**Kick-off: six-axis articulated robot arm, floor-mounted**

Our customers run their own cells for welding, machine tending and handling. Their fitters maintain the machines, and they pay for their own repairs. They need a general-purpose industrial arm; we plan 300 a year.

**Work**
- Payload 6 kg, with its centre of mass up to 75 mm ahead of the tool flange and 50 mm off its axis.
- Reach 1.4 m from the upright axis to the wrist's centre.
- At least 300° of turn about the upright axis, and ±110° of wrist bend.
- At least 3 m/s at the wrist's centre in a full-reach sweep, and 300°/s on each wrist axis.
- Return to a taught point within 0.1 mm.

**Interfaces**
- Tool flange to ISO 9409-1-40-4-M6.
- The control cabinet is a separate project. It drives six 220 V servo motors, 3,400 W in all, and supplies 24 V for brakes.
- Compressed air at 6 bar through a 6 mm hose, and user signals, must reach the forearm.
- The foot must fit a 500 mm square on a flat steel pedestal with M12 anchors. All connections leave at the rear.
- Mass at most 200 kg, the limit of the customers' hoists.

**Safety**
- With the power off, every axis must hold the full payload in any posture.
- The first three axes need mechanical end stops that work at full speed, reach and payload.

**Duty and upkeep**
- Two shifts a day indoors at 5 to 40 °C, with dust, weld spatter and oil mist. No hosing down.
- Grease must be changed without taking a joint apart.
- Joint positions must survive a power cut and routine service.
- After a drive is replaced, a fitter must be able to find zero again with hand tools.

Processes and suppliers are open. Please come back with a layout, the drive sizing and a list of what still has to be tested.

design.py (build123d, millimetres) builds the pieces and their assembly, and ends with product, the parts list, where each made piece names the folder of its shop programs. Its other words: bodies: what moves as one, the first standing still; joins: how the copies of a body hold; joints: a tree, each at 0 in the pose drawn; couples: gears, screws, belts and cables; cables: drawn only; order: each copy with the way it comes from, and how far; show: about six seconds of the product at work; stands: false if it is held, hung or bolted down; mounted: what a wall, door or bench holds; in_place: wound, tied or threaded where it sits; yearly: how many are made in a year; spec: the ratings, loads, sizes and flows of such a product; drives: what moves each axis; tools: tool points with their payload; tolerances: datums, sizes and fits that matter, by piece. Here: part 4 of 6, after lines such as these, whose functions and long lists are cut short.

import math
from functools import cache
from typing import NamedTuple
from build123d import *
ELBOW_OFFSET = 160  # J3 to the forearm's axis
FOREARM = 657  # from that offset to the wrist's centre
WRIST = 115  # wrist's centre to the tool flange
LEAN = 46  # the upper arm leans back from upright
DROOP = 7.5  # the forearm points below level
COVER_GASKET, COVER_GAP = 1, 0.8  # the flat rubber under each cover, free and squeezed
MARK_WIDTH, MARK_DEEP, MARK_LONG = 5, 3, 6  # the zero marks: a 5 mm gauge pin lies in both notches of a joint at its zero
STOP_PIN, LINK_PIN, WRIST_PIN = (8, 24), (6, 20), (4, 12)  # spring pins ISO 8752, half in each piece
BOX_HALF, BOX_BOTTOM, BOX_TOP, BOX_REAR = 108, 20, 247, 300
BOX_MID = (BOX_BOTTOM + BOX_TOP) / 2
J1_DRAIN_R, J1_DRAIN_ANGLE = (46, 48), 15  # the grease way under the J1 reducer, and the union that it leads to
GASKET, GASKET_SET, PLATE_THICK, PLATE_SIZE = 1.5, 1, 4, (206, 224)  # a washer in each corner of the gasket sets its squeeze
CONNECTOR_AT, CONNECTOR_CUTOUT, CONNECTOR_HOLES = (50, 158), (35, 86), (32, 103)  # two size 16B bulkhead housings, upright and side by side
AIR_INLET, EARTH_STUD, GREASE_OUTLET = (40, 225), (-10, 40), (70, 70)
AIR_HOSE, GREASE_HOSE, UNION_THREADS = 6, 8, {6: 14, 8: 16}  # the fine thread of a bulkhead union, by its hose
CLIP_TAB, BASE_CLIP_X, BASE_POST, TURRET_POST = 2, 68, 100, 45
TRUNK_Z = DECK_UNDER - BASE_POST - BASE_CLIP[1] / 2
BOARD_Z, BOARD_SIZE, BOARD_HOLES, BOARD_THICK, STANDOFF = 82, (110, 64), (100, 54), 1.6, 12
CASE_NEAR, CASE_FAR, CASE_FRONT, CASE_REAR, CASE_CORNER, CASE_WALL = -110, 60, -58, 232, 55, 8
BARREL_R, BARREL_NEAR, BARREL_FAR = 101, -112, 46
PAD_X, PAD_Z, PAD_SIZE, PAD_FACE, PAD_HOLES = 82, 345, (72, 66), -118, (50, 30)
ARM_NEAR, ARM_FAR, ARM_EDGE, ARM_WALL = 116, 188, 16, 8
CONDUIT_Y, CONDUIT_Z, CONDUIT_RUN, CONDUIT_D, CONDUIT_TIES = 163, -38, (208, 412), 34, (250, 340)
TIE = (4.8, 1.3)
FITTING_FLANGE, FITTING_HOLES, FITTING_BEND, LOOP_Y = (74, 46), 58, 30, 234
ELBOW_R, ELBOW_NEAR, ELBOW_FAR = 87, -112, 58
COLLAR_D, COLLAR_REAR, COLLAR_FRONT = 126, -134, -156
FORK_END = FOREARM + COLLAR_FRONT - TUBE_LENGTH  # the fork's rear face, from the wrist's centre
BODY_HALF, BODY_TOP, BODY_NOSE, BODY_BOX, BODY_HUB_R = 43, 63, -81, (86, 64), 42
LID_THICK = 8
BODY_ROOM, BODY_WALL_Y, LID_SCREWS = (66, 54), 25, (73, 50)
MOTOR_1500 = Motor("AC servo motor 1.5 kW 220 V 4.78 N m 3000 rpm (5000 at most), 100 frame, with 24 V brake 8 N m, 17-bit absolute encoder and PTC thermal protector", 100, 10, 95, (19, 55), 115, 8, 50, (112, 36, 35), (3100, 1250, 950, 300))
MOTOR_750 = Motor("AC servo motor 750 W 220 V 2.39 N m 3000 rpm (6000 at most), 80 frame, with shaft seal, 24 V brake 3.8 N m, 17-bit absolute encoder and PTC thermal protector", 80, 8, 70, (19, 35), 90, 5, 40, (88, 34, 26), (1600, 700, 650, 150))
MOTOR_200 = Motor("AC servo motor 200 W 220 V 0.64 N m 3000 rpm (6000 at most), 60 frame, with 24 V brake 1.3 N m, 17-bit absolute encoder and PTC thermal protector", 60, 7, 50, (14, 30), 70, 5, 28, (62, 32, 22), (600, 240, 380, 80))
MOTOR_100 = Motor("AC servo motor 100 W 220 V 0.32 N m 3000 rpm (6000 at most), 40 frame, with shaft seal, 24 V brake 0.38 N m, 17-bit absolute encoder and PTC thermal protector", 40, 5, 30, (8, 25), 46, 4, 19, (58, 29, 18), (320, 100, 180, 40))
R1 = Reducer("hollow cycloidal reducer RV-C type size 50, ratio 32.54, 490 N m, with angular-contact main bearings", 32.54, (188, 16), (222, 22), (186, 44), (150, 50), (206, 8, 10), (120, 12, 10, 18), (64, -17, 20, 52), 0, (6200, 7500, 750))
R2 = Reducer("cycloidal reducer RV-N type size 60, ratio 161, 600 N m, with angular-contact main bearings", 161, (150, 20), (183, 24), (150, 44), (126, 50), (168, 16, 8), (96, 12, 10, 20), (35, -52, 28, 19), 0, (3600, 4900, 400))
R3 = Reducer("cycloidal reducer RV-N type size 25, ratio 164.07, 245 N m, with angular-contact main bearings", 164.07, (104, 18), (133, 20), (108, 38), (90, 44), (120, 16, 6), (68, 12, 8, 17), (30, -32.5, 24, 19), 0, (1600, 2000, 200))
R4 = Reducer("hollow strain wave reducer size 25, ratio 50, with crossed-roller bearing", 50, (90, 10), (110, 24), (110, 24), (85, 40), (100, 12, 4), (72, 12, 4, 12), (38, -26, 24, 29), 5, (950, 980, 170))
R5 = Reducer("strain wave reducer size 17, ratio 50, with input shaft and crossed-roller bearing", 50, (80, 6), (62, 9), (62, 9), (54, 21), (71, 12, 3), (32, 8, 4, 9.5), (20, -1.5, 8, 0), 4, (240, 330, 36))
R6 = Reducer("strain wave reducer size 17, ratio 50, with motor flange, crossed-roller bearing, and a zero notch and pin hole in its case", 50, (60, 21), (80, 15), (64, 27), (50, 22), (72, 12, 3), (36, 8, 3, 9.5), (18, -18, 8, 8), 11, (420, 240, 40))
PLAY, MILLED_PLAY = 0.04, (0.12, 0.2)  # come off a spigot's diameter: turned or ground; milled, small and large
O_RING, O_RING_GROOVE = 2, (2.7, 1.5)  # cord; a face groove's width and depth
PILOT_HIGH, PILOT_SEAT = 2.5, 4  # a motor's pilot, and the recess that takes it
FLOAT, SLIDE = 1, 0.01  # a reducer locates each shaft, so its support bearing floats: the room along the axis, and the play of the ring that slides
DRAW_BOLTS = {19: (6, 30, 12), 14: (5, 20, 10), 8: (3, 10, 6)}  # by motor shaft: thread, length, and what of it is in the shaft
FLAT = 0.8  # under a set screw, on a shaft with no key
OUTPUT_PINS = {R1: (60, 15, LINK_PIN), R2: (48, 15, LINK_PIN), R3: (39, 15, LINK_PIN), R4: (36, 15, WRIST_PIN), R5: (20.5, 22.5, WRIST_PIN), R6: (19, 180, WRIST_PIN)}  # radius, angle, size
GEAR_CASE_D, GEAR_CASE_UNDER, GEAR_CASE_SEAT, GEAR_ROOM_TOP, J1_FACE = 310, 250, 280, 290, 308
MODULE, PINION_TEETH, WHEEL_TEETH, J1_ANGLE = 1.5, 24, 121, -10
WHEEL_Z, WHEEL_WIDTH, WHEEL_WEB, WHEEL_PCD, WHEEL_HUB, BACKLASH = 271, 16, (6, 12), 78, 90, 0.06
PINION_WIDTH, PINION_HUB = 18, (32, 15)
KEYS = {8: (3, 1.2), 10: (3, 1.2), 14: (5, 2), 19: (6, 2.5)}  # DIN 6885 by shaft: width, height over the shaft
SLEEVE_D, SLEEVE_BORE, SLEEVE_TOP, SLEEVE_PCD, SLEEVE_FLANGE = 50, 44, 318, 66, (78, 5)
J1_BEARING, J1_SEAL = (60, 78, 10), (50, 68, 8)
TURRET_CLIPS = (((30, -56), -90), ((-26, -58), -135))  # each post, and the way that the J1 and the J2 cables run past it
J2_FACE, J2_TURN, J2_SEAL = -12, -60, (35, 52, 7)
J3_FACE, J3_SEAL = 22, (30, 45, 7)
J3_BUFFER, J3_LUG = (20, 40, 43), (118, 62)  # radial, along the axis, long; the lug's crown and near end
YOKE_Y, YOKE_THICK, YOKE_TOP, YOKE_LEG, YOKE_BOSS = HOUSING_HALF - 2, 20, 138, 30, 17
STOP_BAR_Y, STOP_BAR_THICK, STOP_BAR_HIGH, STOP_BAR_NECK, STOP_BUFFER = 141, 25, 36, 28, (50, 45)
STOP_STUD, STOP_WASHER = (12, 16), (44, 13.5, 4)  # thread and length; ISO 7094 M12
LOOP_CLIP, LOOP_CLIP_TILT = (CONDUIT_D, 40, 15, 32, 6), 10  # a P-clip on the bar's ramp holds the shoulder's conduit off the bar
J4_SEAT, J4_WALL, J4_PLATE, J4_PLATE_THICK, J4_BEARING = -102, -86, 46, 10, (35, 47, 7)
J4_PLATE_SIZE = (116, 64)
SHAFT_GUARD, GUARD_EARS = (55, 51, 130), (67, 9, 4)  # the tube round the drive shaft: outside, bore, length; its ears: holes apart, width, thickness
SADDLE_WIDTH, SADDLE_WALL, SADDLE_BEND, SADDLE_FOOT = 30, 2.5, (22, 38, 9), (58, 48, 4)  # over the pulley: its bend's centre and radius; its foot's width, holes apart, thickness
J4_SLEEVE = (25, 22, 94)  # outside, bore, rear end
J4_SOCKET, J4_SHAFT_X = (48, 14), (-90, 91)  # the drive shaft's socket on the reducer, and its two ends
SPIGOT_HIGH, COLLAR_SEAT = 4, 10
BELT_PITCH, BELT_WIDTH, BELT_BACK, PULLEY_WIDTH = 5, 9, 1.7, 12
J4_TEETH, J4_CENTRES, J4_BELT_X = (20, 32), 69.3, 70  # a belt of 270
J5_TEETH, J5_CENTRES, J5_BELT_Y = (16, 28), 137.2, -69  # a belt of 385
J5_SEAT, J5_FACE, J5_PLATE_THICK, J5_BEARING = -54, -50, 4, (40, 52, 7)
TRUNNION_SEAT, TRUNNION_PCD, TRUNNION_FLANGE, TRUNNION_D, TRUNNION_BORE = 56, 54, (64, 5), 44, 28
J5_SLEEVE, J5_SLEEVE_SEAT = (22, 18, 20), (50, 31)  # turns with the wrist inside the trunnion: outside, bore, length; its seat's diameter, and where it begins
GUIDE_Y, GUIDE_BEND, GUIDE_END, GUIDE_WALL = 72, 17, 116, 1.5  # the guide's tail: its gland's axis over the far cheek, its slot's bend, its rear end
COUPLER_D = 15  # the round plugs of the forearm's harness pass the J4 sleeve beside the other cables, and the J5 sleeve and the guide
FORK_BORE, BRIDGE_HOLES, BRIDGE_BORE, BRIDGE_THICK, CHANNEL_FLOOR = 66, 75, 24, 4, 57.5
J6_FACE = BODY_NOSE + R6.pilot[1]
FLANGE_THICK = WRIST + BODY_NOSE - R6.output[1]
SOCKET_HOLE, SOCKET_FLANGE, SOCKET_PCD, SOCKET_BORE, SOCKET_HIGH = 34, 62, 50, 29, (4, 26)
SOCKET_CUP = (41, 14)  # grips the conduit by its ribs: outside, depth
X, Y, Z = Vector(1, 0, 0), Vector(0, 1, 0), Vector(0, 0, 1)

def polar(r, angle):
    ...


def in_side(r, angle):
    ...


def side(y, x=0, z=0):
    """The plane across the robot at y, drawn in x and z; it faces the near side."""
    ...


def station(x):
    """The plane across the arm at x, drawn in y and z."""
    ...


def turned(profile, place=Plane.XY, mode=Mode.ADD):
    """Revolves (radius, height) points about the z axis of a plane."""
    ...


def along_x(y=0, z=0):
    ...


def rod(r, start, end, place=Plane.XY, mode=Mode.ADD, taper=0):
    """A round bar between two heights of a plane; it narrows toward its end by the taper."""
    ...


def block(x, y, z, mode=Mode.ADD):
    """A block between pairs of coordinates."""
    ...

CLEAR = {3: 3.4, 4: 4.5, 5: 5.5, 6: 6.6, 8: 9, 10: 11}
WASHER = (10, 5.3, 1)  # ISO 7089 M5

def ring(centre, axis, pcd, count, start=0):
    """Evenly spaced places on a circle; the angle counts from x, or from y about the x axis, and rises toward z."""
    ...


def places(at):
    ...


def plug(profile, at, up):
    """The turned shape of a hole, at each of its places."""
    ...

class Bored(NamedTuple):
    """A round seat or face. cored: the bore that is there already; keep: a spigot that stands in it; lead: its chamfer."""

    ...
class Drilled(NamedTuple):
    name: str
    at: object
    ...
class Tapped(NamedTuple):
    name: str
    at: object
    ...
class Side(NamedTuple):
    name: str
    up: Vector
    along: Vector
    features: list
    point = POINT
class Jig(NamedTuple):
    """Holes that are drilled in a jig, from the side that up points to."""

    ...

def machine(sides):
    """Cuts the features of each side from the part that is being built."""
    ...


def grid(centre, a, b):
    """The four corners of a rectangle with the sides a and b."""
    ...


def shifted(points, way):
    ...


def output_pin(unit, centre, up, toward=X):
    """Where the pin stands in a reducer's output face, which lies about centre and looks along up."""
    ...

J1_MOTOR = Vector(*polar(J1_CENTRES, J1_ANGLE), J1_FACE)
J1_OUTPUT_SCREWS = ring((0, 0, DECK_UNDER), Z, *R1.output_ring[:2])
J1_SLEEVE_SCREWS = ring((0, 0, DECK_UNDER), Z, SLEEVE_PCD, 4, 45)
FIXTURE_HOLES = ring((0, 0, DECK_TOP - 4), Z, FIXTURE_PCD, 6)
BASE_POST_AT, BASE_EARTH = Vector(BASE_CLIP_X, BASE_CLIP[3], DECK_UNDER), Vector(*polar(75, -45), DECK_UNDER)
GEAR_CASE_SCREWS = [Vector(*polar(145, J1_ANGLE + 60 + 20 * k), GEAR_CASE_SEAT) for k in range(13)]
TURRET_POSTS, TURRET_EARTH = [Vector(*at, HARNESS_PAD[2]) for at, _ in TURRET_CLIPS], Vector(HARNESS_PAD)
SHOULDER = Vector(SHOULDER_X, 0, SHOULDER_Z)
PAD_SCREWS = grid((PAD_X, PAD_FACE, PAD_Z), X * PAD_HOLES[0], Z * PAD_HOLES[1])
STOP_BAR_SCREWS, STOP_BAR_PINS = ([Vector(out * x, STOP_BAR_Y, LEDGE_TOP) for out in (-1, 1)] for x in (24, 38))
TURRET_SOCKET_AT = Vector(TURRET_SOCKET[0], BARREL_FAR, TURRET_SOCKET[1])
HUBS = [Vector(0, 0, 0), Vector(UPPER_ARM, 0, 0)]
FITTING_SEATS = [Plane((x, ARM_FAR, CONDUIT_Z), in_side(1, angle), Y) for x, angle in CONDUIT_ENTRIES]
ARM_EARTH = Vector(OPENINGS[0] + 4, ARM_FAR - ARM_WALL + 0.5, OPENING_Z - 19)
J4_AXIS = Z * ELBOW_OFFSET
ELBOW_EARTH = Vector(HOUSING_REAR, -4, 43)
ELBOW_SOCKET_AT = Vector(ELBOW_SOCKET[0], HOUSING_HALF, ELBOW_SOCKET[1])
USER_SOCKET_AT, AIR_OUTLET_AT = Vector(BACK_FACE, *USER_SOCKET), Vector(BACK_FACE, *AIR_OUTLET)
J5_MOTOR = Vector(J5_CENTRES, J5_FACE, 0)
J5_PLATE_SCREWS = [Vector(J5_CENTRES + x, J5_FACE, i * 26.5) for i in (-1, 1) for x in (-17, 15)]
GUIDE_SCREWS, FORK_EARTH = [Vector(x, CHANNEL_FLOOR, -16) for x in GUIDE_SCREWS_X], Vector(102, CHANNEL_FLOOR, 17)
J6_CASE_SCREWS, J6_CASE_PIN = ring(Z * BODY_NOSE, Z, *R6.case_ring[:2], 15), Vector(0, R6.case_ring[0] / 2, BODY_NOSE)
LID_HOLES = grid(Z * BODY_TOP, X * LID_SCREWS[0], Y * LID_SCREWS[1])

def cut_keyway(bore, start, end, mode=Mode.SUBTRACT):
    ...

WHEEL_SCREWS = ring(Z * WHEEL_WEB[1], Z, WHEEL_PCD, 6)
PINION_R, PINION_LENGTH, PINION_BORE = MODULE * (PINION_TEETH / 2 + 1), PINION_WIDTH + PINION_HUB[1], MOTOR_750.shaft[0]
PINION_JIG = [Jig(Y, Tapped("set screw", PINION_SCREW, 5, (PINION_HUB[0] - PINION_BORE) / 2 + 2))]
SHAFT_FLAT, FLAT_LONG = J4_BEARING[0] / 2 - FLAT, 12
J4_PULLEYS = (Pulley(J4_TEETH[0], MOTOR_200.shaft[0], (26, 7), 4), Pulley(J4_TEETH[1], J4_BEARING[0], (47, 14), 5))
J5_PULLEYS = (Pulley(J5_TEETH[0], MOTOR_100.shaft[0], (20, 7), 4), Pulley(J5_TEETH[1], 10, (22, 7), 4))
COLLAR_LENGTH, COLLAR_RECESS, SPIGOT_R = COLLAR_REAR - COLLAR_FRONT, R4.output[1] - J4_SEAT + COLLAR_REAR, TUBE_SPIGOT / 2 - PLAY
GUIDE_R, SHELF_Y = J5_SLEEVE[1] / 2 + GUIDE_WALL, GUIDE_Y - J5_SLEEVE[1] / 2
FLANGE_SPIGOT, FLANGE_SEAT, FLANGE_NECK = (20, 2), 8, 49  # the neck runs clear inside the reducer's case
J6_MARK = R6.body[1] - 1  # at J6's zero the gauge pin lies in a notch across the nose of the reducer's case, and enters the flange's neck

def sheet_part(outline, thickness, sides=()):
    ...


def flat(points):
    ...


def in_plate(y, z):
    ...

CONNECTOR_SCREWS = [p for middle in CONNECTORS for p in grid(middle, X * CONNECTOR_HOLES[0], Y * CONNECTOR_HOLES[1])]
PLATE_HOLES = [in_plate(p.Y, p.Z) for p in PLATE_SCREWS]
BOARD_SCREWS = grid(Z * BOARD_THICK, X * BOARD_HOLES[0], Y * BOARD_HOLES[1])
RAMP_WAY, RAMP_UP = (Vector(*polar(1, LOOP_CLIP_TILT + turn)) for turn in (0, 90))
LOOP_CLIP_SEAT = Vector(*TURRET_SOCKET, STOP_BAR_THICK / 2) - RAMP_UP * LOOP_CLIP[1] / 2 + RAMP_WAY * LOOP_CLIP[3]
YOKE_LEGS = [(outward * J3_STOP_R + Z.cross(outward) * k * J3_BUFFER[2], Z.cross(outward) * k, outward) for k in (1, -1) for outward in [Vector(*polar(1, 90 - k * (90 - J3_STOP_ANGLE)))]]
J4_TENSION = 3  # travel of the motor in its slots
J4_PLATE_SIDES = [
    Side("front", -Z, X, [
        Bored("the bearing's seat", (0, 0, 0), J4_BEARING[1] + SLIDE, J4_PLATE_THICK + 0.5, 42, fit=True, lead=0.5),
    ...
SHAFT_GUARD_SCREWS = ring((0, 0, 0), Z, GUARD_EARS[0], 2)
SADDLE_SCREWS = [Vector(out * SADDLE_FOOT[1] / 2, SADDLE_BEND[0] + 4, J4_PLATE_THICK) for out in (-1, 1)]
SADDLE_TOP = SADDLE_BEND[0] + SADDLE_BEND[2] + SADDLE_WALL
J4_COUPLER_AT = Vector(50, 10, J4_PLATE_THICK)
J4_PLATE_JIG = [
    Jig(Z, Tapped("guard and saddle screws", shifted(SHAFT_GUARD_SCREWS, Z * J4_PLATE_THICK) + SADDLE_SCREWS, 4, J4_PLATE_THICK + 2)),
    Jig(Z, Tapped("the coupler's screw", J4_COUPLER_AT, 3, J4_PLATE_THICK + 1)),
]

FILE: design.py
def j4_plate_outline():
    with BuildSketch() as outline:
        RectangleRounded(*J4_PLATE_SIZE, 6)
        with Locations((0, -J4_CENTRES - 33)):
            RectangleRounded(64, J4_CENTRES + 20, 3, align=(Align.CENTER, Align.MIN))
        fillet([v for v in outline.vertices() if abs(abs(v.X) - 32) + abs(v.Y + 32) < 0.1], 6)
        Circle(J4_BEARING[1] / 2 - 1.5, mode=Mode.SUBTRACT)
        with Locations((0, -J4_CENTRES)):
            SlotCenterToCenter(J4_TENSION, MOTOR_200.pilot + 0.5, 90, mode=Mode.SUBTRACT)
    return outline.sketch


def make_j4_plate():
    return sheet_part(j4_plate_outline(), J4_PLATE_THICK, J4_PLATE_SIDES + J4_PLATE_JIG)


def make_shaft_guard():  # keeps the elbow's cables off the drive shaft
    with BuildPart() as part:
        with BuildSketch():
            SlotCenterToCenter(GUARD_EARS[0] - GUARD_EARS[1], 2 * GUARD_EARS[1] + 2)
            with Locations(flat(SHAFT_GUARD_SCREWS)):
                Circle(CLEAR[4] / 2, mode=Mode.SUBTRACT)
        extrude(amount=GUARD_EARS[2])
        rod(SHAFT_GUARD[0] / 2, 0, SHAFT_GUARD[2])
        rod(SHAFT_GUARD[1] / 2, 0, SHAFT_GUARD[2], mode=Mode.SUBTRACT)
    return part.part


def make_cable_saddle():  # carries the wrist's two plugs, and leads its cables over the J4 pulley into the sleeve
    y, z, r = SADDLE_BEND
    with BuildPart() as part:
        with BuildSketch(station(0)):
            for wall, mode in ((SADDLE_WALL, Mode.ADD), (0, Mode.SUBTRACT)):
                RectangleRounded(2 * (y + r + wall), 2 * (z + r + wall), r + wall, mode=mode)
            with Locations((J4_SLEEVE[0] / 2 + 2.5, J4_PLATE_THICK)):
                Rectangle(2 * y, 2 * z, align=Align.MIN, mode=Mode.INTERSECT)
        extrude(amount=SADDLE_WIDTH / 2, both=True)
        with BuildSketch(Plane.XY.offset(J4_PLATE_THICK)):
            with Locations((0, SADDLE_TOP)):
                RectangleRounded(SADDLE_FOOT[0], 13, 3, align=(Align.CENTER, Align.MAX))
            Circle(J4_BEARING[1] / 2 + 1, mode=Mode.SUBTRACT)
            with Locations(flat(SADDLE_SCREWS)):
                Circle(CLEAR[4] / 2, mode=Mode.SUBTRACT)
        extrude(amount=SADDLE_FOOT[2])
    return part.part


# The J5 plate is drawn about the motor's axis.
J5_PLATE_HOLES = [Vector(p.X - J5_CENTRES, p.Z, J5_PLATE_THICK) for p in J5_PLATE_SCREWS]

J5_PLATE_JIG = [Jig(Z, Tapped("motor screws", ring(Z * J5_PLATE_THICK, Z, MOTOR_100.pcd, 2, 45), 4, J5_PLATE_THICK + 2))]


def j5_plate_outline():
    with BuildSketch() as outline:
        RectangleRounded(52, 63, 4)
        Circle(MOTOR_100.pilot / 2 + 0.1, mode=Mode.SUBTRACT)
        with Locations(flat(J5_PLATE_HOLES)):
            SlotCenterToCenter(3, CLEAR[4], mode=Mode.SUBTRACT)
    return outline.sketch


def make_j5_plate():
    return sheet_part(j5_plate_outline(), J5_PLATE_THICK, J5_PLATE_JIG)


LID_CORNER, LID_EDGE, LID_SEAT = 7, 2, 4
LID_SCREWS_AT = shifted(LID_HOLES, Z * (LID_SEAT - BODY_TOP))
LID_SIDES = [
    Side("top", Z, X, [
        Bored("the scallops at the corners", grid(Z * LID_THICK, X * (LID_SCREWS[0] + 7), Y * (LID_SCREWS[1] + 7)), 20, LID_THICK - LID_SEAT),
        Drilled("screw holes", LID_SCREWS_AT, CLEAR[4], LID_SEAT + 1),
    ])
]


def make_lid():
    with BuildPart() as part:
        with BuildSketch():
            RectangleRounded(*BODY_BOX, LID_CORNER)
        extrude(amount=LID_THICK)
        chamfer(part.edges().group_by(Axis.Z)[-1], LID_EDGE)
        machine(LID_SIDES)
    return part.part


# ================================================================ bought: motors
class Plug(NamedTuple):
    """A round angle plug: its thread, its body's diameter, and its outlet's height and length."""

    name: str
    thread: int
    d: float
    axis: float
    outlet: float
    grams: float


M23_PLUG = Plug("keyed angle power plug M23 with cable clamp, 6 poles, 630 V 30 A", 23, 27, 22, 55, 130)
M17_PLUG = Plug("keyed angle power plug M17 with cable clamp, 7 poles, 630 V 14 A", 17, 21, 15, 38, 65)
M12_PLUG = Plug("angle signal plug M12, A-coded, with cable clamp, 8 poles, 30 V 2 A", 12, 16, 14, 20, 30)
ROUND_PLUGS = {MOTOR_1500: (M23_PLUG, M12_PLUG), MOTOR_750: (M17_PLUG, M12_PLUG)}  # power and brake, encoder
SOCKET_BASE, SOCKET_THREAD = 3, 8
SMALL_SOCKETS, SMALL_PLUGS, SMALL_OUTLET = ((9, 3), (6, 3)), ((13, 8), (10, 8)), 5  # power, encoder: across and high; the lead's height


def motor_ends(m):
    """Where the stator, the brake and the encoder end, behind the mounting face."""
    return [-sum(m.lengths[: k + 1]) for k in range(3)]


def motor_screws(m, z):
    return ring(Z * z, Z, m.pcd, 2 if m.frame < 50 else 4, 45)


def outlets(m):
    """The power and the encoder socket on a motor's flat side: threaded on the large frames, latched on the small."""
    ends, aside = motor_ends(m), 0.14 * m.frame if m in ROUND_PLUGS else 0
    return [Vector(m.frame / 2, y, (ends[k] + ends[k + 1]) / 2) for k, y in enumerate((aside, -aside))]


def motor_shell(m, front, rear):
    with BuildSketch(Plane.XY.offset(front), mode=Mode.PRIVATE) as section:
        RectangleRounded(m.frame, m.frame, m.frame / 12)
        with PolarLocations(m.pcd / 2 + 8.5, 4, 45):
            SlotCenterToCenter(20, 1.5 * m.screw + 2.5, mode=Mode.SUBTRACT)
    extrude(section.sketch, amount=rear - front)


def motor_socket(m, k):
    at = outlets(m)[k]
    across, high = (ROUND_PLUGS[m][k].d + 2, SOCKET_BASE) if m in ROUND_PLUGS else SMALL_SOCKETS[k]
    block((at.X, at.X + high), (at.Y - across / 2, at.Y + across / 2), (at.Z - across / 2, at.Z + across / 2))
    if m in ROUND_PLUGS:
        rod(ROUND_PLUGS[m][k].thread / 2, high, high + SOCKET_THREAD, Plane(at, z_dir=X))


@cache
def stator(m):
    end = motor_ends(m)[0]
    with BuildPart() as part:
        with BuildSketch():
            RectangleRounded(m.frame, m.frame, m.frame / 12)
            with Locations(flat(motor_screws(m, 0))):
                Circle(CLEAR[m.screw] / 2, mode=Mode.SUBTRACT)
        extrude(amount=-m.flange)
        motor_shell(m, -m.flange, end)
        rod((m.pilot - PLAY) / 2, 0, PILOT_HIGH)
        r, room = m.shaft[0] / 2 + 0.04, m.rotor / 2 + 0.5
        turned([(0, end), (r, end), (r, end + 8), (room, end + 8), (room, -10), (r, -10), (r, PILOT_HIGH), (0, PILOT_HIGH)], mode=Mode.SUBTRACT)
    return part.part


@cache
def rotor(m):
    (d, length), ends = m.shaft, motor_ends(m)
    r, drum, (key, high) = d / 2 - 0.005, m.rotor / 2, KEYS[d]
    with BuildPart() as part:
        turned([(0, ends[1] - 6), (r, ends[1] - 6), (r, ends[0] + 8.1), (drum, ends[0] + 8.1), (drum, -10.1), (r, -10.1), (r, length - 0.5), (r - 0.5, length), (0, length)])
        block((0, r + high), (0.01 - key / 2, key / 2 - 0.01), (length * 0.3, length - 2))
        blind(Z * length, DRAW_BOLTS[d][0], DRAW_BOLTS[d][2] + 3)
    return part.part


@cache
def brake(m):
    ends = motor_ends(m)
    with BuildPart() as part:
        motor_shell(m, ends[0], ends[1])
        motor_socket(m, 0)
        rod(m.shaft[0] / 2 + 0.3, ends[1], ends[0], mode=Mode.SUBTRACT)
    return part.part


@cache
def encoder(m):
    ends = motor_ends(m)
    with BuildPart() as part:
        motor_shell(m, ends[1], ends[2])
        motor_socket(m, 1)
        rod(m.shaft[0] / 2 + 0.3, ends[1] - 7, ends[1], mode=Mode.SUBTRACT)
    return part.part


@cache
def motor_plug(m, k):
    """The power plug or the encoder plug of a motor; neither fits the other's socket."""
    with BuildPart() as part:
        if m in ROUND_PLUGS:
            one = ROUND_PLUGS[m][k]
            r = one.d / 2
            turned([(0, 0), (r, 0), (r, one.axis + r / 2), (r / 2, one.axis + r - 1), (0, one.axis + r - 1)])
            rod(r - 1.5, 0, one.outlet, along_x(0, one.axis))
            rod(one.thread / 2, 0, SOCKET_THREAD, mode=Mode.SUBTRACT)
        else:
            for (across, high), mode in ((SMALL_PLUGS[k], Mode.ADD), (SMALL_SOCKETS[k], Mode.SUBTRACT)):
                block((-across / 2, across / 2), (-across / 2, across / 2), (0, high), mode)
    return part.part


# ================================================================ bought: reducers
CYCLOIDS = (R1, R2, R3)
OUTPUT_O_RING, PILOT_O_RING = {R1: 100, R2: 58, R3: 46, R5: 18, R6: 24}, dict(J1=65, J6=25)  # the J1 and J6 motors close their grease rooms
SHAFT_ENDS = {R2: J2_FACE + MOTOR_1500.shaft[1] - BARREL_FAR, R3: J3_FACE + MOTOR_750.shaft[1] - ELBOW_FAR, R6: MOTOR_100.shaft[1] - R6.pilot[1]}  # these inputs are drawn onto their motors' shafts
J5_STUB = J5_SEAT - J5_BELT_Y + J5_PULLEYS[1].belt_z  # the J5 reducer's input shaft, behind its mounting face


def race(r, z, play=0):
    """The ridge by which a bearing inside a unit holds what turns in it."""
    return [(r + play, z - 2), (r + 1.5 + play, z - 0.5), (r + 1.5 + play, z + 0.5), (r + play, z + 2)]


def case_holes(unit):
    return ring((0, 0, 0), Z, *unit.case_ring[:2], {R1: 22.5, R6: 15}.get(unit, 0))


def output_holes(unit):
    return ring(Z * unit.output[1], Z, *unit.output_ring[:2], 22.5 if unit is R6 else 0)


def blind(at, d, depth, up=Z):
    add(plug([(0, -depth), (d / 2, -depth), (d / 2, 0), (0, 0)], at, up), mode=Mode.SUBTRACT)


@cache
def reducer_case(unit):
    (pilot, rear), (flange, thick), (body, end), bore = unit.pilot, unit.flange, unit.body, unit.output[0] / 2 + 0.03
    pilot, flange, body, hole = (pilot - PLAY) / 2, (flange - PLAY) / 2, (body - PLAY) / 2, unit.input[0] / 2 + 0.04 if unit is not R5 else J5_PULLEYS[1].bore / 2 + 0.04
    wall = [(bore, unit.back - rear), (hole, unit.back - rear), (hole, -rear)] if unit.back else [(bore, -rear)]
    with BuildPart() as part:
        steps = [(pilot, -rear), (pilot, 0), (flange, 0), (flange, thick)] + [(body, thick), (body, end)] * (end > thick)
        turned([*steps, (bore, end), *race(bore, thick / 2)[::-1], *wall])
        blind(shifted(case_holes(unit), Z * (0 if unit is R5 else thick)), CLEAR[unit.case_ring[2]], rear if unit is R5 else thick)
        if unit in CYCLOIDS:
            turned([(pilot, 0), (pilot + O_RING_GROOVE[0], 0), (pilot + O_RING_GROOVE[0], O_RING_GROOVE[1]), (pilot, O_RING_GROOVE[1])], mode=Mode.SUBTRACT)
        if unit is R6:
            blind(-Z * rear, MOTOR_100.pilot, PILOT_SEAT, -Z)
            blind(motor_screws(MOTOR_100, -rear), MOTOR_100.screw, 9, -Z)
            blind(-Y * J6_CASE_PIN.Y, WRIST_PIN[0], WRIST_PIN[1] / 2, -Z)
            blind(Vector(0, -flange, J6_MARK), MARK_WIDTH, flange, -Y)
    return part.part


@cache
def reducer_output(unit):
    (d, _, front, bore), face, r = unit.input, unit.output[1], (unit.output[0] - PLAY) / 2
    rear, room = unit.back - unit.pilot[1] + 0.4, d / 2 + (0.1 if unit in SHAFT_ENDS else 0.04)
    hole = bore / 2 if unit in (R1, R4) else 5
    with BuildPart() as part:
        turned([(room, rear), (r, rear), *race(r, unit.flange[1] / 2), (r, face - 0.5), (r - 0.5, face), (hole, face), (hole, front + 0.5), (room, front + 0.5), *race(room, front - 4)[::-1] * (unit not in SHAFT_ENDS)])
        blind(output_holes(unit), *unit.output_ring[2:])
        pin_d, pin_length = OUTPUT_PINS[unit][2]
        blind(output_pin(unit, Z * face, Z), pin_d, pin_length / 2)
        if unit is R1:  # the grease leaves past a crankshaft
            blind((*polar(J1_DRAIN_R[0], -J1_DRAIN_ANGLE), face), 6, face - rear)
        if unit in OUTPUT_O_RING:
            r = OUTPUT_O_RING[unit] / 2
            turned([(r, face), (r + O_RING_GROOVE[0], face), (r + O_RING_GROOVE[0], face - O_RING_GROOVE[1]), (r, face - O_RING_GROOVE[1])], mode=Mode.SUBTRACT)
        if unit is R6:
            blind(Z * face, FLANGE_SPIGOT[0], FLANGE_SPIGOT[1] + 0.5)
            blind(Z * face, FLANGE_SPIGOT[0] + 1, 0.4)
    return part.part


HUB_FACE = GEAR_CASE_UNDER - WHEEL_Z - WHEEL_WEB[0]  # the J1 input's flange, which carries the centre gear
HUB_HOLES = ring(Z * HUB_FACE, Z, WHEEL_PCD, 6)


@cache
def reducer_input(unit):
    d, rear, front, bore = unit.input
    r = d / 2 - 0.01
    with BuildPart() as part:
        turned([(0, rear), (r - 0.5, rear), (r, rear + 0.5), *race(r, front - 4) * (unit not in SHAFT_ENDS), (r, front - 0.5), (r - 0.5, front), (0, front)])
        if unit is R1:
            rod(WHEEL_HUB / 2, HUB_FACE, rear)
            rod(J1_BEARING[0] / 2 - 0.01, GEAR_CASE_UNDER - GEAR_ROOM_TOP - J1_BEARING[2], HUB_FACE)
            blind(HUB_HOLES, 5, 8, -Z)
        if unit is R5:
            shaft = J5_PULLEYS[1].bore
            rod(shaft / 2 - 0.005, -J5_STUB, rear)
            block((0, shaft / 2 + KEYS[shaft][1]), (0.01 - KEYS[shaft][0] / 2, KEYS[shaft][0] / 2 - 0.01), (2 - J5_STUB, -11))
        elif unit in SHAFT_ENDS:
            end, (bolt, length, engaged) = SHAFT_ENDS[unit], DRAW_BOLTS[bore]
            seat, head = end + length - engaged, HEADS[bolt][0] / 2 + 0.5
            turned([(0, rear), (bore / 2, rear), (bore / 2, end), (CLEAR[bolt] / 2, end), (CLEAR[bolt] / 2, seat), (head, seat), (head, front + 1), (0, front + 1)], mode=Mode.SUBTRACT)
            cut_keyway(bore, rear, end)
        else:
            rod(bore / 2, -60, front, mode=Mode.SUBTRACT)
        if unit is R4:  # flats for the drive shaft's set screws
            block((d / 2 - FLAT, d), (-d, d), (rear, rear + FLAT_LONG), Mode.SUBTRACT)
            block((-d, d), (-d, FLAT - d / 2), (rear, rear + FLAT_LONG), Mode.SUBTRACT)
    return part.part


# ================================================================ bought: bearings, seals, belts, screws
def round_piece(*profile):
    with BuildPart() as part:
        turned(profile)
    return part.part


def bearing_ring(size, outer):
    """One ring of a thin-section ball bearing; the balls are left out."""
    (r, big), width = (d / 2 for d in size[:2]), size[2]
    split_r, wall = (r + big) / 2 - 0.7, (big - r) * 0.3
    if outer:
        return round_piece((big, 0), (big, width), (big - wall, width), (big - wall, width - 0.4), (split_r + 0.03, width - 0.4), *race(split_r, width / 2, 0.03)[::-1], (split_r + 0.03, 0.4), (big - wall, 0.4), (big - wall, 0))
    return round_piece((r, 0.3), (r + 0.3, 0), (split_r, 0), *race(split_r, width / 2), (split_r, width), (r + 0.3, width), (r, width - 0.3))


def shaft_seal(size):
    (r, big), width = (d / 2 for d in size[:2]), size[2]
    return round_piece((big, 0), (big, width), (r + 1.5, width), (r - 0.2, 2), (r + 1, 0.5), (r + 2.5, 2), (r + 3, width - 1.5), (big - 1.5, width - 1.5), (big - 1.5, 0))


@cache
def o_ring(bore, cord=O_RING):
    with BuildPart() as part:
        Torus((bore + cord) / 2, cord / 2)
    return part.part


def band(large_r, small_r, centres, thickness, width):
    """A closed band round a large circle and a small one, which lies along x."""
    for back, mode in ((thickness, Mode.ADD), (0, Mode.SUBTRACT)):
        small, large = small_r + back, large_r + back
        angle, end = math.degrees(math.acos((large - small) / centres)), Vector(centres, 0)
        with BuildSketch(mode=Mode.PRIVATE) as outline:
            with BuildLine():
                a = ThreePointArc(polar(large, angle), (-large, 0), polar(large, -angle))
                b = ThreePointArc(end + polar(small, angle), end + (small, 0), end + polar(small, -angle))
                Line(a @ 0, b @ 0)
                Line(a @ 1, b @ 1)
            make_face()
        extrude(outline.sketch, amount=width / 2, both=True, mode=mode)


def belt(pulleys, centres):
    """A timing belt without its teeth, about the large pulley."""
    with BuildPart() as part:
        band(pulleys[1].r, pulleys[0].r, centres, BELT_BACK, BELT_WIDTH)
    return part.part


HEADS = {3: (5.5, 2.5), 4: (7, 3), 5: (8.5, 4), 6: (10, 5), 8: (13, 6), 10: (16, 8)}  # ISO 4762: head, key


def hexagon(across, start, end, mode=Mode.ADD):
    with BuildSketch(Plane.XY.offset(start), mode=Mode.PRIVATE) as section:
        RegularPolygon(across / 2, 6, major_radius=False)
    extrude(section.sketch, amount=end - start, mode=mode)


@cache
def cap_screw(d, length):
    head, key = HEADS[d]
    with BuildPart() as part:
        turned([(0, -length), (d / 2, -length), (d / 2, 0), (head / 2, 0), (head / 2, 0.9 * d), (head / 2 - d / 10, d), (0, d)])
        hexagon(key, 0.45 * d, d, Mode.SUBTRACT)
    return part.part


@cache
def set_screw(d):
    with BuildPart() as part:
        turned([(0, -d), (0.38 * d, -d), (d / 2, -0.88 * d), (d / 2, 0), (0, 0)])
        hexagon(d / 2, -0.4 * d, 0, Mode.SUBTRACT)
    return part.part


STUD_LENGTH, NUT_HIGH, STUD_WASHER, LOCK_WASHER = 40, 5.2, (12, 6.4, 1.6), (11, 6.4, 0.7)  # the earth stud, M6


@cache
def nut():  # ISO 4032 M6
    with BuildPart() as part:
        hexagon(10, 0, NUT_HIGH)
        rod(3, 0, NUT_HIGH, mode=Mode.SUBTRACT)
    return part.part


@cache
def tube_piece(d, bore, start, end):
    return round_piece((bore / 2, start), (d / 2, start), (d / 2, end), (bore / 2, end))


@cache
def square_nut():  # DIN 557 M5; the motor's corner keeps it from turning
    with BuildPart() as part:
        block((-4, 4), (-4, 4), (0, 4))
        rod(2.5, 0, 4, mode=Mode.SUBTRACT)
    return part.part


@cache
def washer():
    return tube_piece(*WASHER[:2], 0, WASHER[2])


def dowel(d, length):
    return round_piece((0, 0), (0.4 * d, 0), (d / 2, d / 10), (d / 2, length - d / 10), (0.4 * d, length), (0, length))


@cache
def spring_pin(d, length):  # ISO 8752, about its middle
    r, half = d / 2, length / 2
    with BuildPart() as part:
        turned([(0.6 * r, -half), (0.85 * r, -half), (r, d / 5 - half), (r, half - d / 5), (0.85 * r, half), (0.6 * r, half)])
        block((0, r), (-d / 20, d / 20), (-half, half), Mode.SUBTRACT)
    return part.part


# ================================================================ bought: fittings
EYE_SHANKS = {8: 13, 10: 17}


def lifting_eye(d):  # DIN 580
    with BuildPart() as part:
        turned([(0, -EYE_SHANKS[d]), (d / 2, -EYE_SHANKS[d]), (d / 2, 0), (1.25 * d, 0), (1.25 * d, 2.5), (0.75 * d, d - 1), (0, d - 1)])
        with Locations((0, 0, 2.5 * d)):
            Torus(1.75 * d, d / 2, rotation=(90, 0, 0))
    return part.part


@cache
def j2_buffer():
    r, high = STOP_BUFFER[0] / 2, STOP_BUFFER[1]
    with BuildPart() as part:
        with BuildSketch(Plane.XZ):
            with BuildLine():
                flank = ThreePointArc((r - 6, 0), (r, high / 2), (r - 6, high))
                Polyline(flank @ 1, (0, high), (0, 0), flank @ 0)
            make_face()
        revolve(axis=Axis.Z)
        rod(STOP_STUD[0] / 2, -STOP_STUD[1], 0)
    return part.part


@cache
def j3_buffer():
    with BuildPart() as part:
        with BuildSketch():
            RectangleRounded(*J3_BUFFER[:2], 2)
        extrude(amount=J3_BUFFER[2])
        rod(4, 0, 12, mode=Mode.SUBTRACT)
    return part.part


@cache
def screw_plug(d, length, head):
    """A plug with a hexagon socket; without a head it lies flush."""
    with BuildPart() as part:
        rod(d / 2, -length, 0)
        if head:
            rod(d / 2 + 2, 0, head)
        hexagon(d / 2, head - 5, head, Mode.SUBTRACT)
    return part.part


HOSE_DEEP, UNION_WEB, UNION_THREADED, DRAIN_SEAT = 15, 4, 16, 6  # a hose's depth in its socket; the web between two sockets; the barrel's thread; the drain union's socket from its face


@cache
def bulkhead_union(hose):
    """A push-in union that passes a wall, with a collet and a socket for the hose at each end."""
    r, inside = UNION_THREADS[hose] / 2, UNION_WEB + HOSE_DEEP
    with BuildPart() as part:
        hexagon(2 * r + 3, 0, 5)
        rod(r, -UNION_THREADED, HOSE_DEEP - 3)
        rod(hose / 2 + 2.5, -inside, HOSE_DEEP)
        rod(hose / 2 - 1, -UNION_WEB, 0, mode=Mode.SUBTRACT)
        rod(hose / 2, 0, HOSE_DEEP, mode=Mode.SUBTRACT)
        rod(hose / 2, -inside, -UNION_WEB, mode=Mode.SUBTRACT)
    return part.part


def drain_union():
    """A straight push-in union with a stud."""
    top = DRAIN_SEAT + HOSE_DEEP
    with BuildPart() as part:
        hexagon(14, 0, top - 3)
        rod(5, -7, 0)
        rod(GREASE_HOSE / 2 + 2.5, 0, top)
        rod(GREASE_HOSE / 2 - 1, -7, top, mode=Mode.SUBTRACT)
        rod(GREASE_HOSE / 2, DRAIN_SEAT, top, mode=Mode.SUBTRACT)
    return part.part


def blanking_plug():
    return round_piece((0, 0), (GREASE_HOSE / 2, 0), (GREASE_HOSE / 2, HOSE_DEEP + 3), (6, HOSE_DEEP + 3), (6, HOSE_DEEP + 6), (0, HOSE_DEEP + 6))


LUG_THICK, LUG_MOUTH = 1, {5: Vector(17, 0, 4.5), 6: Vector(18, 0, 4.5)}  # by screw


@cache
def earth_lug(d):
    """A crimped ring terminal; on a casting its barrel takes the wire that comes and the one that goes on."""
    with BuildPart() as part:
        rod(d, 0, LUG_THICK)
        with BuildSketch(Plane.XZ):
            Polygon((d - 1, 0), (d + 0.5, 0), (d + 4.5, 2), (d + 4.5, 2 + LUG_THICK), (d + 0.5, LUG_THICK), (d - 1, LUG_THICK), align=None)
        extrude(amount=2.5, both=True)
        rod(3.2, d + 4, LUG_MOUTH[d].X, along_x(0, LUG_MOUTH[d].Z))
        rod(d / 2 + 0.15, 0, LUG_THICK, mode=Mode.SUBTRACT)
    return part.part


USER_INSIDE = 11


def user_socket():
    """A panel socket with the strap of its cap, which stands up as a tab and hangs down as a loop."""
    with BuildPart() as part:
        turned([(0, -USER_INSIDE), (10, -USER_INSIDE), (10, 0), (19, 0), (19, 2.5), (14, 2.5), (14, 13), (9, 13), (9, 24), (7, 24), (7, 14), (0, 14)])
        block((12, 24), (-4, 4), (11, 13))
        with BuildSketch(side(0, -16, 8)):
            SlotOverall(17, 10)
            SlotOverall(13, 6, mode=Mode.SUBTRACT)
        extrude(amount=2, both=True)
    return part.part


def socket_cap():
    return round_piece((9, 15), (12, 15), (12, 28), (10.5, 29.5), (0, 29.5), (0, 26), (9, 26))


LEAD_COUPLER, COUPLER_HALF, COUPLER_EAR = 14, 15, (12, 2)  # across; half the length; the ear's screw from the middle, and its thickness
COUPLER_SCREW = Vector(-6, COUPLER_EAR[0], 0)


def eared_coupler(plug_half):
    """An in-line socket with an ear for one screw, or the plug that comes into it along x."""
    half = LEAD_COUPLER / 2
    with BuildPart() as part:
        if plug_half:
            block((3, COUPLER_HALF), (1 - half, half - 1), (1, LEAD_COUPLER - 1))
        else:
            block((-COUPLER_HALF, 3), (-half, half), (0, LEAD_COUPLER))
            block((-11, -1), (0, COUPLER_EAR[0] + 4), (0, COUPLER_EAR[1]))
            blind(COUPLER_SCREW + Z * COUPLER_EAR[1], CLEAR[3], COUPLER_EAR[1])
        block((-5, 3), (2 - half, half - 2), (2, LEAD_COUPLER - 2), Mode.ADD if plug_half else Mode.SUBTRACT)
    return part.part


@cache
def round_coupler(plug_half):
    """A slim in-line socket that lies on z = 0, or the plug that comes into it along x."""
    r, axis = COUPLER_D / 2, along_x(0, COUPLER_D / 2)
    with BuildPart() as part:
        if plug_half:
            rod(r - 0.5, 3, COUPLER_HALF, axis)
        else:
            rod(r, -COUPLER_HALF, 3, axis)
        rod(r - 1.5, -5, 3, axis, Mode.ADD if plug_half else Mode.SUBTRACT)
    return part.part


INSERT_DEEP = 18


@cache
def connector():
    """A bulkhead housing of size 16B with its insert and two locking levers."""
    with BuildPart() as part:
        with BuildSketch():
            RectangleRounded(43, 113, 4)
            with GridLocations(*CONNECTOR_HOLES, 2, 2):
                Circle(CLEAR[4] / 2, mode=Mode.SUBTRACT)
        extrude(amount=4)
        with BuildSketch(Plane.XY.offset(4)):
            RectangleRounded(40, 93, 4)
            RectangleRounded(34, 85, 2, mode=Mode.SUBTRACT)
        extrude(amount=23)
        block((-14, 14), (-39, 39), (-INSERT_DEEP, 21))
        with Locations((0, 0, 21)):
            with GridLocations(12, 8, 2, 8):
                Cylinder(1.25, 5, align=(Align.CENTER, Align.CENTER, Align.MIN))
        # each lever is a pivot and a bow on both flanks, and a grip between them
        for out in (-1, 1):
            for flank in (-22.5, 20):
                with BuildSketch(station(flank)):
                    SlotArc(Edge.make_three_point_arc((out * 27, 14), (out * 42, 21), (out * 40, 37)), 5)
                    with Locations((out * 27, 14)):
                        Circle(5)
                extrude(amount=2.5)
            rod(2, -20, 20, along_x(out * 40, 37))
    return part.part


CUP_R, CUP_BORE, FITTING_HIGH, FITTING_MOUTH = SOCKET_CUP[0] / 2, CONDUIT_D / 2 + 0.25, LOOP_Y - ARM_FAR, FITTING_BEND + 4
SEAM = 0.3  # conduit, sockets and fittings open lengthwise, and close round a harness that has its plugs


def halved(catches):
    """Parts a fitting along y = 0; its catches bridge the seam."""
    block((-100, 100), (-SEAM / 2, SEAM / 2), (-100, 100), Mode.SUBTRACT)
    with Locations(catches):
        Box(4, 8, 4)


@cache
def conduit_socket():
    r, (flange, high) = SOCKET_BORE / 2, SOCKET_HIGH
    with BuildPart() as part:
        turned([(r + 1, -7), (SOCKET_HOLE / 2 - 0.15, -7), (SOCKET_HOLE / 2 - 0.15, 0), (SOCKET_FLANGE / 2, 0), (SOCKET_FLANGE / 2, flange), (CUP_R, flange), (CUP_R, high), (r, high), (r, -5)])
        blind(Z * high, 2 * CUP_BORE, SOCKET_CUP[1])
        blind(ring(Z * flange, Z, SOCKET_PCD, 4, 45), CLEAR[4], flange)
        halved([(out * CUP_R, 0, high - 6) for out in (-1, 1)])
    return part.part


@cache
def conduit_fitting():
    """A flanged elbow that ends a loop's conduit on the upper arm; its mouth points along x."""
    r, rise = SOCKET_BORE / 2, FITTING_HIGH - FITTING_BEND
    with BuildPart() as part:
        with BuildSketch():
            SlotOverall(*FITTING_FLANGE, rotation=90)
            with GridLocations(0, FITTING_HOLES, 1, 2):
                Circle(CLEAR[5] / 2, mode=Mode.SUBTRACT)
        extrude(amount=SOCKET_HIGH[0])
        rod(r + 3.5, 0, rise)
        rod(r, 0, rise, mode=Mode.SUBTRACT)
        revolve(part.faces().sort_by(Axis.Z)[-1], Axis((FITTING_BEND, 0, rise), Y), 90)
        end = FITTING_MOUTH + SOCKET_CUP[1]
        turned([(r, FITTING_BEND), (CUP_R, FITTING_BEND), (CUP_R, end), (CUP_BORE, end), (CUP_BORE, FITTING_MOUTH), (r, FITTING_MOUTH)], along_x(0, FITTING_HIGH))
        halved([(end - 6, 0, FITTING_HIGH + out * CUP_R) for out in (-1, 1)] + [(-r - 3.5, 0, rise - 6)])
    return part.part


# The cables in each gland insert: diameter and place
LEAD_D, EARTH_D, GLAND_LENGTH, GLAND_SQUEEZE = 5, 3.5, 10, 0.3
RING_CORES = {"J5 power": LEAD_D, "J6 power": LEAD_D, "air": AIR_HOSE, "J4 power": LEAD_D, "J4 encoder": LEAD_D, "J6 encoder": LEAD_D, "J5 encoder": LEAD_D, "earth": EARTH_D, "J3 encoder": LEAD_D, "user": 6}
CORES = {"J3 power": (8, (0, 0))} | {name: (d, polar(10, 360 * k / len(RING_CORES))) for k, (name, d) in enumerate(RING_CORES.items())}
WRIST_CORES = {"J5 power": (LEAD_D, (-3, -5.5)), "J5 encoder": (LEAD_D, (-5.5, 0.5)), "J6 power": (LEAD_D, (3, -5.5)), "J6 encoder": (LEAD_D, (5.5, 0.5)), "earth": (EARTH_D, (0, 1.5))}
J6_CORES = {"J6 power": (LEAD_D, (0, 3.5)), "J6 encoder": (LEAD_D, (0, -3.5))}

TRUNK_Y, BESIDE_TRUNK = 5, {"J1 power": (8, (-13, 5)), "J1 encoder": (LEAD_D, (-8, 13)), "J2 power": (10, (-14, -5)), "J2 encoder": (LEAD_D, (-8, -13.5)), "earth": (EARTH_D, (-2, 17))}
BASE_CORES = {name: (d, (TRUNK_Y + y, z)) for name, (d, (y, z)) in CORES.items()} | BESIDE_TRUNK
BASE_SQUEEZE = 1  # the base's clamp presses its insert by 6 %, which holds each cable with 50 N or more


def gland_insert(outside, cores, length=GLAND_LENGTH, squeeze=GLAND_SQUEEZE):
    with BuildPart() as part:
        with BuildSketch():
            Circle((outside + squeeze) / 2)
            for d, at in cores.values():
                with Locations(at):
                    Circle(d / 2, mode=Mode.SUBTRACT)
        extrude(amount=length / 2, both=True)
    return part.part


@cache
def harness_clip(size):
    """A cushioned P-clip for cables that run along x; it stands on z = 0, with its screw at the origin."""
    bore, outside, width, reach, screw = size
    with BuildPart() as part:
        with BuildSketch(station(0)):
            with Locations((-reach, outside / 2)):
                Circle(outside / 2)
            with Locations((-reach, 0)):
                Rectangle(reach + screw + 1, CLIP_TAB, align=Align.MIN)
            with Locations((-reach, outside / 2)):
                Circle(bore / 2, mode=Mode.SUBTRACT)
        extrude(amount=width / 2, both=True)
        rod(CLEAR[screw] / 2, 0, CLIP_TAB, mode=Mode.SUBTRACT)
    return part.part


POST_SIZES = {5: (8, 8), 8: (13, 12)}  # by thread: across flats, the stud's length


@cache
def clip_post(d, length):
    with BuildPart() as part:
        hexagon(POST_SIZES[d][0], 0, length)
        rod(d / 2, -POST_SIZES[d][1], 0)
        rod(d / 2, length - 2 * d, length, mode=Mode.SUBTRACT)
    return part.part


def conduit():
    r, length, rib = CONDUIT_D / 2, CONDUIT_RUN[1] - CONDUIT_RUN[0], 6
    ribs = [(r - drop, k * rib + z) for k in range(length // rib) for drop, z in ((2, 0), (0, 1.5), (0, 3.5), (2, 5))] + [(r - 2, length)]
    with BuildPart() as part:
        turned([*ribs, *((r - 0.9, z) for r, z in ribs[::-1])])
        block((0, r + 1), (-SEAM / 2, SEAM / 2), (0, length), Mode.SUBTRACT)
    return part.part


@cache
def cable_tie():
    """Round the conduit and through two holes in the arm's far wall."""
    r, wall = CONDUIT_D / 2, ARM_FAR - CONDUIT_Y
    with BuildPart() as part:
        for by, mode in ((TIE[1], Mode.ADD), (0, Mode.SUBTRACT)):
            with BuildSketch():
                Circle(r + by)
                Rectangle(wall + by, 2 * (r + by), align=(Align.MIN, Align.CENTER))
            extrude(amount=TIE[0] / 2, both=True, mode=mode)
        block((wall + TIE[1], wall + 6), (r - 6, r + TIE[1]), (-3.5, 3.5))
    return part.part


TIED_AT, TIED_R = (-52, 10), 8  # the J3 cables on the shaft guard: x and angle from the far side; the room that they take


def guard_tie():
    r = SHAFT_GUARD[0] / 2
    with BuildPart() as part:
        band(r, TIED_R, r + 2, TIE[1], TIE[0])
        block((-r - 5, -r - 0.5), (-3.5, 3.5), (-3.5, 3.5))
    return part.part

def coupler_tie(count):
    """Round so many slim sockets side by side, and the shelf under them."""
    with BuildPart() as part:
        with BuildSketch(station(0)):
            with BuildSketch(mode=Mode.PRIVATE) as inside:
                with Locations((0, -SADDLE_WALL)):
                    Rectangle(count * COUPLER_D, SADDLE_WALL + COUPLER_D / 2, align=(Align.CENTER, Align.MIN))
                with Locations((0, COUPLER_D / 2)):
                    SlotOverall(count * COUPLER_D, COUPLER_D) if count > 1 else Circle(COUPLER_D / 2)
            offset(inside.sketch, TIE[1])
            add(inside.sketch, mode=Mode.SUBTRACT)
        extrude(amount=TIE[0] / 2, both=True)
        block((-3.5, 3.5), (count * COUPLER_D / 2 + 0.5, count * COUPLER_D / 2 + 5), (0, 7))
    return part.part


# ================================================================ where the links and the units stand
def on(at, up, toward=None):
    return Plane(origin=Vector(at), x_dir=toward, z_dir=up).location


WORLD = Location()
J2 = Pos(SHOULDER)
ARM = J2 * Rot(0, LEAN - 90, 0)
ELBOW = Pos((ARM * Pos(HUBS[1])).position) * Rot(0, -DROOP, 0)
FORK = ELBOW * Pos(-FOREARM, 0, ELBOW_OFFSET)
PLATE = on((BOX_REAR + GASKET_SET, 0, BOX_MID), X, Y)
BOARD = PLATE * on(in_plate(0, BOARD_Z) - Z * STANDOFF, -Z, X)
STOP_BAR = side(STOP_BAR_Y + STOP_BAR_THICK / 2).location
LOOP_CLIP_AT = STOP_BAR * on(LOOP_CLIP_SEAT, RAMP_UP, Z)
J1_WAY = Vector(*polar(1, J1_ANGLE))
WHEEL = on(Z * WHEEL_Z, Z, J1_WAY)
COLLAR = ELBOW * on(J4_AXIS + X * COLLAR_REAR, -X, Y)
TUBE = COLLAR * Pos(0, 0, COLLAR_LENGTH)
SHAFT = ELBOW * on(J4_AXIS + X * J4_SHAFT_X[0], X, Y)
J4_MOUNT = ELBOW * on(J4_AXIS + X * J4_PLATE, X, Y)
J5_MOUNT = FORK * on(J5_MOTOR, -Y, X)
TRUNNION = FORK * on(Y * TRUNNION_SEAT, -Y, X)
FLANGE = FORK * on(Z * (FLANGE_THICK - WRIST), -Z, X)
LID = FORK * Pos(0, 0, BODY_TOP + COVER_GAP)
CHEEKS = (FORK, FORK * Rot(180, 0, 0))
GUARDS = [frame * Pos(0, -COVER_GAP, 0) for frame in CHEEKS]
PEAR, CAP, BACK = J2 * Pos(0, -COVER_GAP, 0), ELBOW * Pos(0, -COVER_GAP, 0), ELBOW * Pos(COVER_GAP, 0, 0)
YOKE = ELBOW * side(YOKE_Y + YOKE_THICK).location
J3_BUFFERS = [YOKE * on(seat + Z * YOKE_THICK / 2, -back, outward) for seat, back, outward in YOKE_LEGS]
SHAFT_GUARD_AT = J4_MOUNT * on((0, 0, 0), -Z, X)
BRIDGE = FORK * on(X * (FORK_END + SPIGOT_HIGH), X, Z)
BRIDGE_GLAND = FORK * on(X * (FORK_END + SPIGOT_HIGH + BRIDGE_THICK / 2), X, Y)
J5_SLEEVE_AT = FORK * on(Y * J5_SLEEVE_SEAT[1], Y, X)
J5_GLANDS = (J5_SLEEVE_AT * Pos(0, 0, J5_SLEEVE[2] - 1 - GLAND_LENGTH / 2), FORK * on((GUIDE_END - GLAND_LENGTH / 2, GUIDE_Y, 0), X, -Y))
FITTINGS = [ARM * seat.location for seat in FITTING_SEATS]
CLIPS = [on(post + Z * TURRET_POST, Z, Vector(*polar(1, angle))) for post, (_, angle) in zip(TURRET_POSTS, TURRET_CLIPS)]
BASE_CLIP_AT, BASE_GLAND = on(BASE_POST_AT - Z * BASE_POST, -Z, -X), on((BASE_CLIP_X, 0, TRUNK_Z), X, Y)
LUGS = {"base": on(BASE_EARTH, -Z, X), "turret": on(TURRET_EARTH, Z, Vector(*polar(1, -50))), "upper arm": ARM * on(ARM_EARTH, -Y, -Z), "elbow": ELBOW * on(ELBOW_EARTH, X, Y), "forearm": FORK * on(FORK_EARTH, Y, X)}
SOCKETS = (on(TURRET_SOCKET_AT, Y, X), ELBOW * on(ELBOW_SOCKET_AT, Y, X))
MOTORS = dict(J1=MOTOR_750, J2=MOTOR_1500, J3=MOTOR_750, J4=MOTOR_200, J5=MOTOR_100, J6=MOTOR_100)
REDUCERS = dict(J1=R1, J2=R2, J3=R3, J4=R4, J5=R5, J6=R6)
M = dict(
    J1=on(J1_MOTOR, -Z, -J1_WAY),
    J2=J2 * on(Y * J2_FACE, Y, in_side(1, J2_TURN)),
    J3=ELBOW * on(Y * J3_FACE, Y, -X),
    J4=J4_MOUNT * on(-Y * J4_CENTRES, Z, Y),
    J5=J5_MOUNT,
    J6=FORK * on(Z * J6_FACE, -Z, X),
)
R = dict(
    J1=on(Z * GEAR_CASE_UNDER, -Z, J1_WAY),
    J2=J2 * on(Y * BARREL_FAR, Y, X),
    J3=ELBOW * on(Y * ELBOW_FAR, Y, X),
    J4=ELBOW * on(J4_AXIS + X * J4_SEAT, -X, Y),
    J5=FORK * on(Y * J5_SEAT, Y, X),
    J6=FORK * on(Z * BODY_NOSE, -Z, X),
)
OUTPUTS = R | dict(J1=on(Z * GEAR_CASE_UNDER, -Z, X), J2=ARM * on(Y * BARREL_FAR, Y, X), J3=ARM * on(HUBS[1] + Y * ELBOW_FAR, Y, X))
INPUTS = R | dict(J2=M["J2"] * Pos(0, 0, BARREL_FAR - J2_FACE), J3=M["J3"] * Pos(0, 0, ELBOW_FAR - J3_FACE))
J1_ROTOR = M["J1"] * Rot(0, 0, 180 / PINION_TEETH)
PINION = J1_ROTOR * on(Z * (J1_FACE - WHEEL_Z + (PINION_WIDTH - WHEEL_WIDTH) / 2), -Z, X)
J4_WHEELS = (M["J4"] * Pos(0, 0, J4_BELT_X - J4_PLATE - J4_PULLEYS[0].belt_z), ELBOW * on(J4_AXIS + X * (J4_BELT_X + J4_PULLEYS[1].belt_z), -X, Y))
J5_WHEELS = (M["J5"] * Pos(0, 0, J5_FACE - J5_BELT_Y - J5_PULLEYS[0].belt_z), R["J5"] * Pos(0, 0, -J5_STUB))
BEARINGS = dict(J1=Pos(0, 0, GEAR_ROOM_TOP), J4=J4_MOUNT * Pos(0, 0, FLOAT), J5=FORK * on(Y * BODY_HALF, -Y))
COUPLERS = dict(J4=J4_MOUNT * on(J4_COUPLER_AT, Z, -Y) * Pos(-COUPLER_SCREW), J6=FORK * on((GUIDE_END + COUPLER_HALF + 6, SHELF_Y, 0), Y, -X))
SADDLE = J4_MOUNT * on((0, SADDLE_TOP, 20), Y, Z)
WRIST_COUPLERS = {joint: SADDLE * Pos(0, out * COUPLER_D / 2, 0) for joint, out in (("J5", -1), ("J6", 1))}
GREASE_UNION, AIR_UNIONS = PLATE * Pos(in_plate(*GREASE_OUTLET)), (PLATE * Pos(in_plate(*AIR_INLET)), BACK * on(AIR_OUTLET_AT, X, Y))
J4_NUTS = [M["J4"] * on(p, -Z, Vector(p.X, p.Y)) for p in motor_screws(MOTOR_200, -MOTOR_200.flange)]
EYE_TURN = -25


def plugs(joint):
    """The two plugs of a motor; they point along its shaft, but those of J1 to the near side."""
    m = MOTORS[joint]
    return [M[joint] * on(p + X * SOCKET_BASE * (m in ROUND_PLUGS), X, -Y if joint == "J1" else Z) for p in outlets(m)]


def link_pin(joint):
    unit = REDUCERS[joint]
    return OUTPUTS[joint] * Pos(output_pin(unit, Z * unit.output[1], Z)) * spring_pin(*OUTPUT_PINS[unit][2])


def spots(frame, points, up):
    return [frame * on(p, up) for p in places(points)]


def set_screws(frame, jigs, bore):
    """Set screws, run in until their tips bear on the shaft."""
    return [frame * on(Z * one.feature.at.Z + one.up * (bore / 2 + one.feature.d), one.up) for one in jigs]


def case_screws(joint):
    unit = REDUCERS[joint]
    return spots(R[joint] * (Pos(0, 0, -unit.pilot[1]) if unit is R5 else Pos(0, 0, unit.flange[1])), case_holes(unit), -Z if unit is R5 else Z)


def flange_screws(joint):
    return spots(M[joint], motor_screws(MOTORS[joint], -MOTORS[joint].flange), -Z)


class Screws(NamedTuple):
    """Copies of one ISO 4762 screw, or of an ISO 4026 set screw if they have no length."""

    body: str
    d: int
    length: int
    at: list
    finish: str = "blackened steel"


def draw_bolt(joint):
    shaft, end = MOTORS[joint].shaft
    d, length, engaged = DRAW_BOLTS[shaft]
    return Screws(f"{joint} rotor", d, length, [M[joint] * Pos(0, 0, end + length - engaged)])


GREEN = "#7ccf5e paint"
GEAR_CASE_WASHER = (16, 8.4, 1.6)  # ISO 7089 M8
GEAR_CASE_HEADS = spots(WORLD, shifted(GEAR_CASE_SCREWS, Z * (GEAR_CASE_UNDER - GEAR_CASE_SEAT)), -Z)
# The screws in the drives are of class 12.9. Those that clamp steel, iron or a load ring take its full torque; those on aluminium, washer or not, that of class 8.8.
# Those that spin or hold the J5 motor have thread lock, which also seals the set screws that blank holes.
SCREWS = {
    "Plate screw": Screws("base", 5, 12, spots(PLATE, PLATE_HOLES, Z), "stainless steel"),
    "Connector screw": Screws("base", 4, 8, spots(PLATE, shifted(CONNECTOR_SCREWS, Z * 4), Z), "stainless steel"),
    "Board screw": Screws("base", 3, 8, spots(BOARD, BOARD_SCREWS, Z), "stainless steel"),
    "J1 output screw": Screws("base", 10, 35, spots(WORLD, J1_OUTPUT_SCREWS, -Z)),
    "Sleeve screw": Screws("base", 5, 12, spots(WORLD, shifted(J1_SLEEVE_SCREWS, -Z * SLEEVE_FLANGE[1]), -Z)),
    "Clamp screw": Screws("base", 8, 16, [BASE_CLIP_AT * Pos(0, 0, CLIP_TAB)]),
    "Deck blanking screw, thread lock": Screws("base", 8, 0, spots(WORLD, FIXTURE_HOLES, Z)),
    **{f"{body.capitalize()} earth screw": Screws(body, 5, 8, [lug * Pos(0, 0, LUG_THICK)], "zinc steel") for body, lug in LUGS.items()},
    **{f"{joint} draw bolt, thread lock": draw_bolt(joint) for joint in ("J2", "J3", "J6")},
    "Turret clamp screw": Screws("turret", 5, 8, [clip * Pos(0, 0, CLIP_TAB) for clip in CLIPS], "zinc steel"),
    "Turret blanking screw, thread lock": Screws("turret", 8, 0, spots(WORLD, shifted(PAD_SCREWS, Y * 10), -Y) + spots(WORLD, shifted(PAD_SCREWS, Y * (CASE_FAR - PAD_FACE)), Y)),
    "J1 case screw": Screws("turret", 10, 45, case_screws("J1")),
    "Gear case screw": Screws("turret", 8, 45, [place * Pos(0, 0, GEAR_CASE_WASHER[2]) for place in GEAR_CASE_HEADS]),
    "Centre gear screw, thread lock": Screws("J1 input", 5, 12, spots(WHEEL, WHEEL_SCREWS, Z)),
    "Pinion set screw, thread lock": Screws("J1 rotor", 5, 0, set_screws(PINION, PINION_JIG, PINION_BORE)),
    "J1 motor screw": Screws("turret", 5, 16, flange_screws("J1")),
    "J2 case screw": Screws("turret", 8, 40, case_screws("J2")),
    "J2 motor screw": Screws("turret", 8, 20, flange_screws("J2")),
    "Stop bar screw": Screws("turret", 10, 50, spots(WORLD, shifted(STOP_BAR_SCREWS, Z * STOP_BAR_HIGH), Z)),
    "Conduit clamp screw": Screws("turret", LOOP_CLIP[4], 12, [LOOP_CLIP_AT * Pos(0, 0, CLIP_TAB)], "zinc steel"),
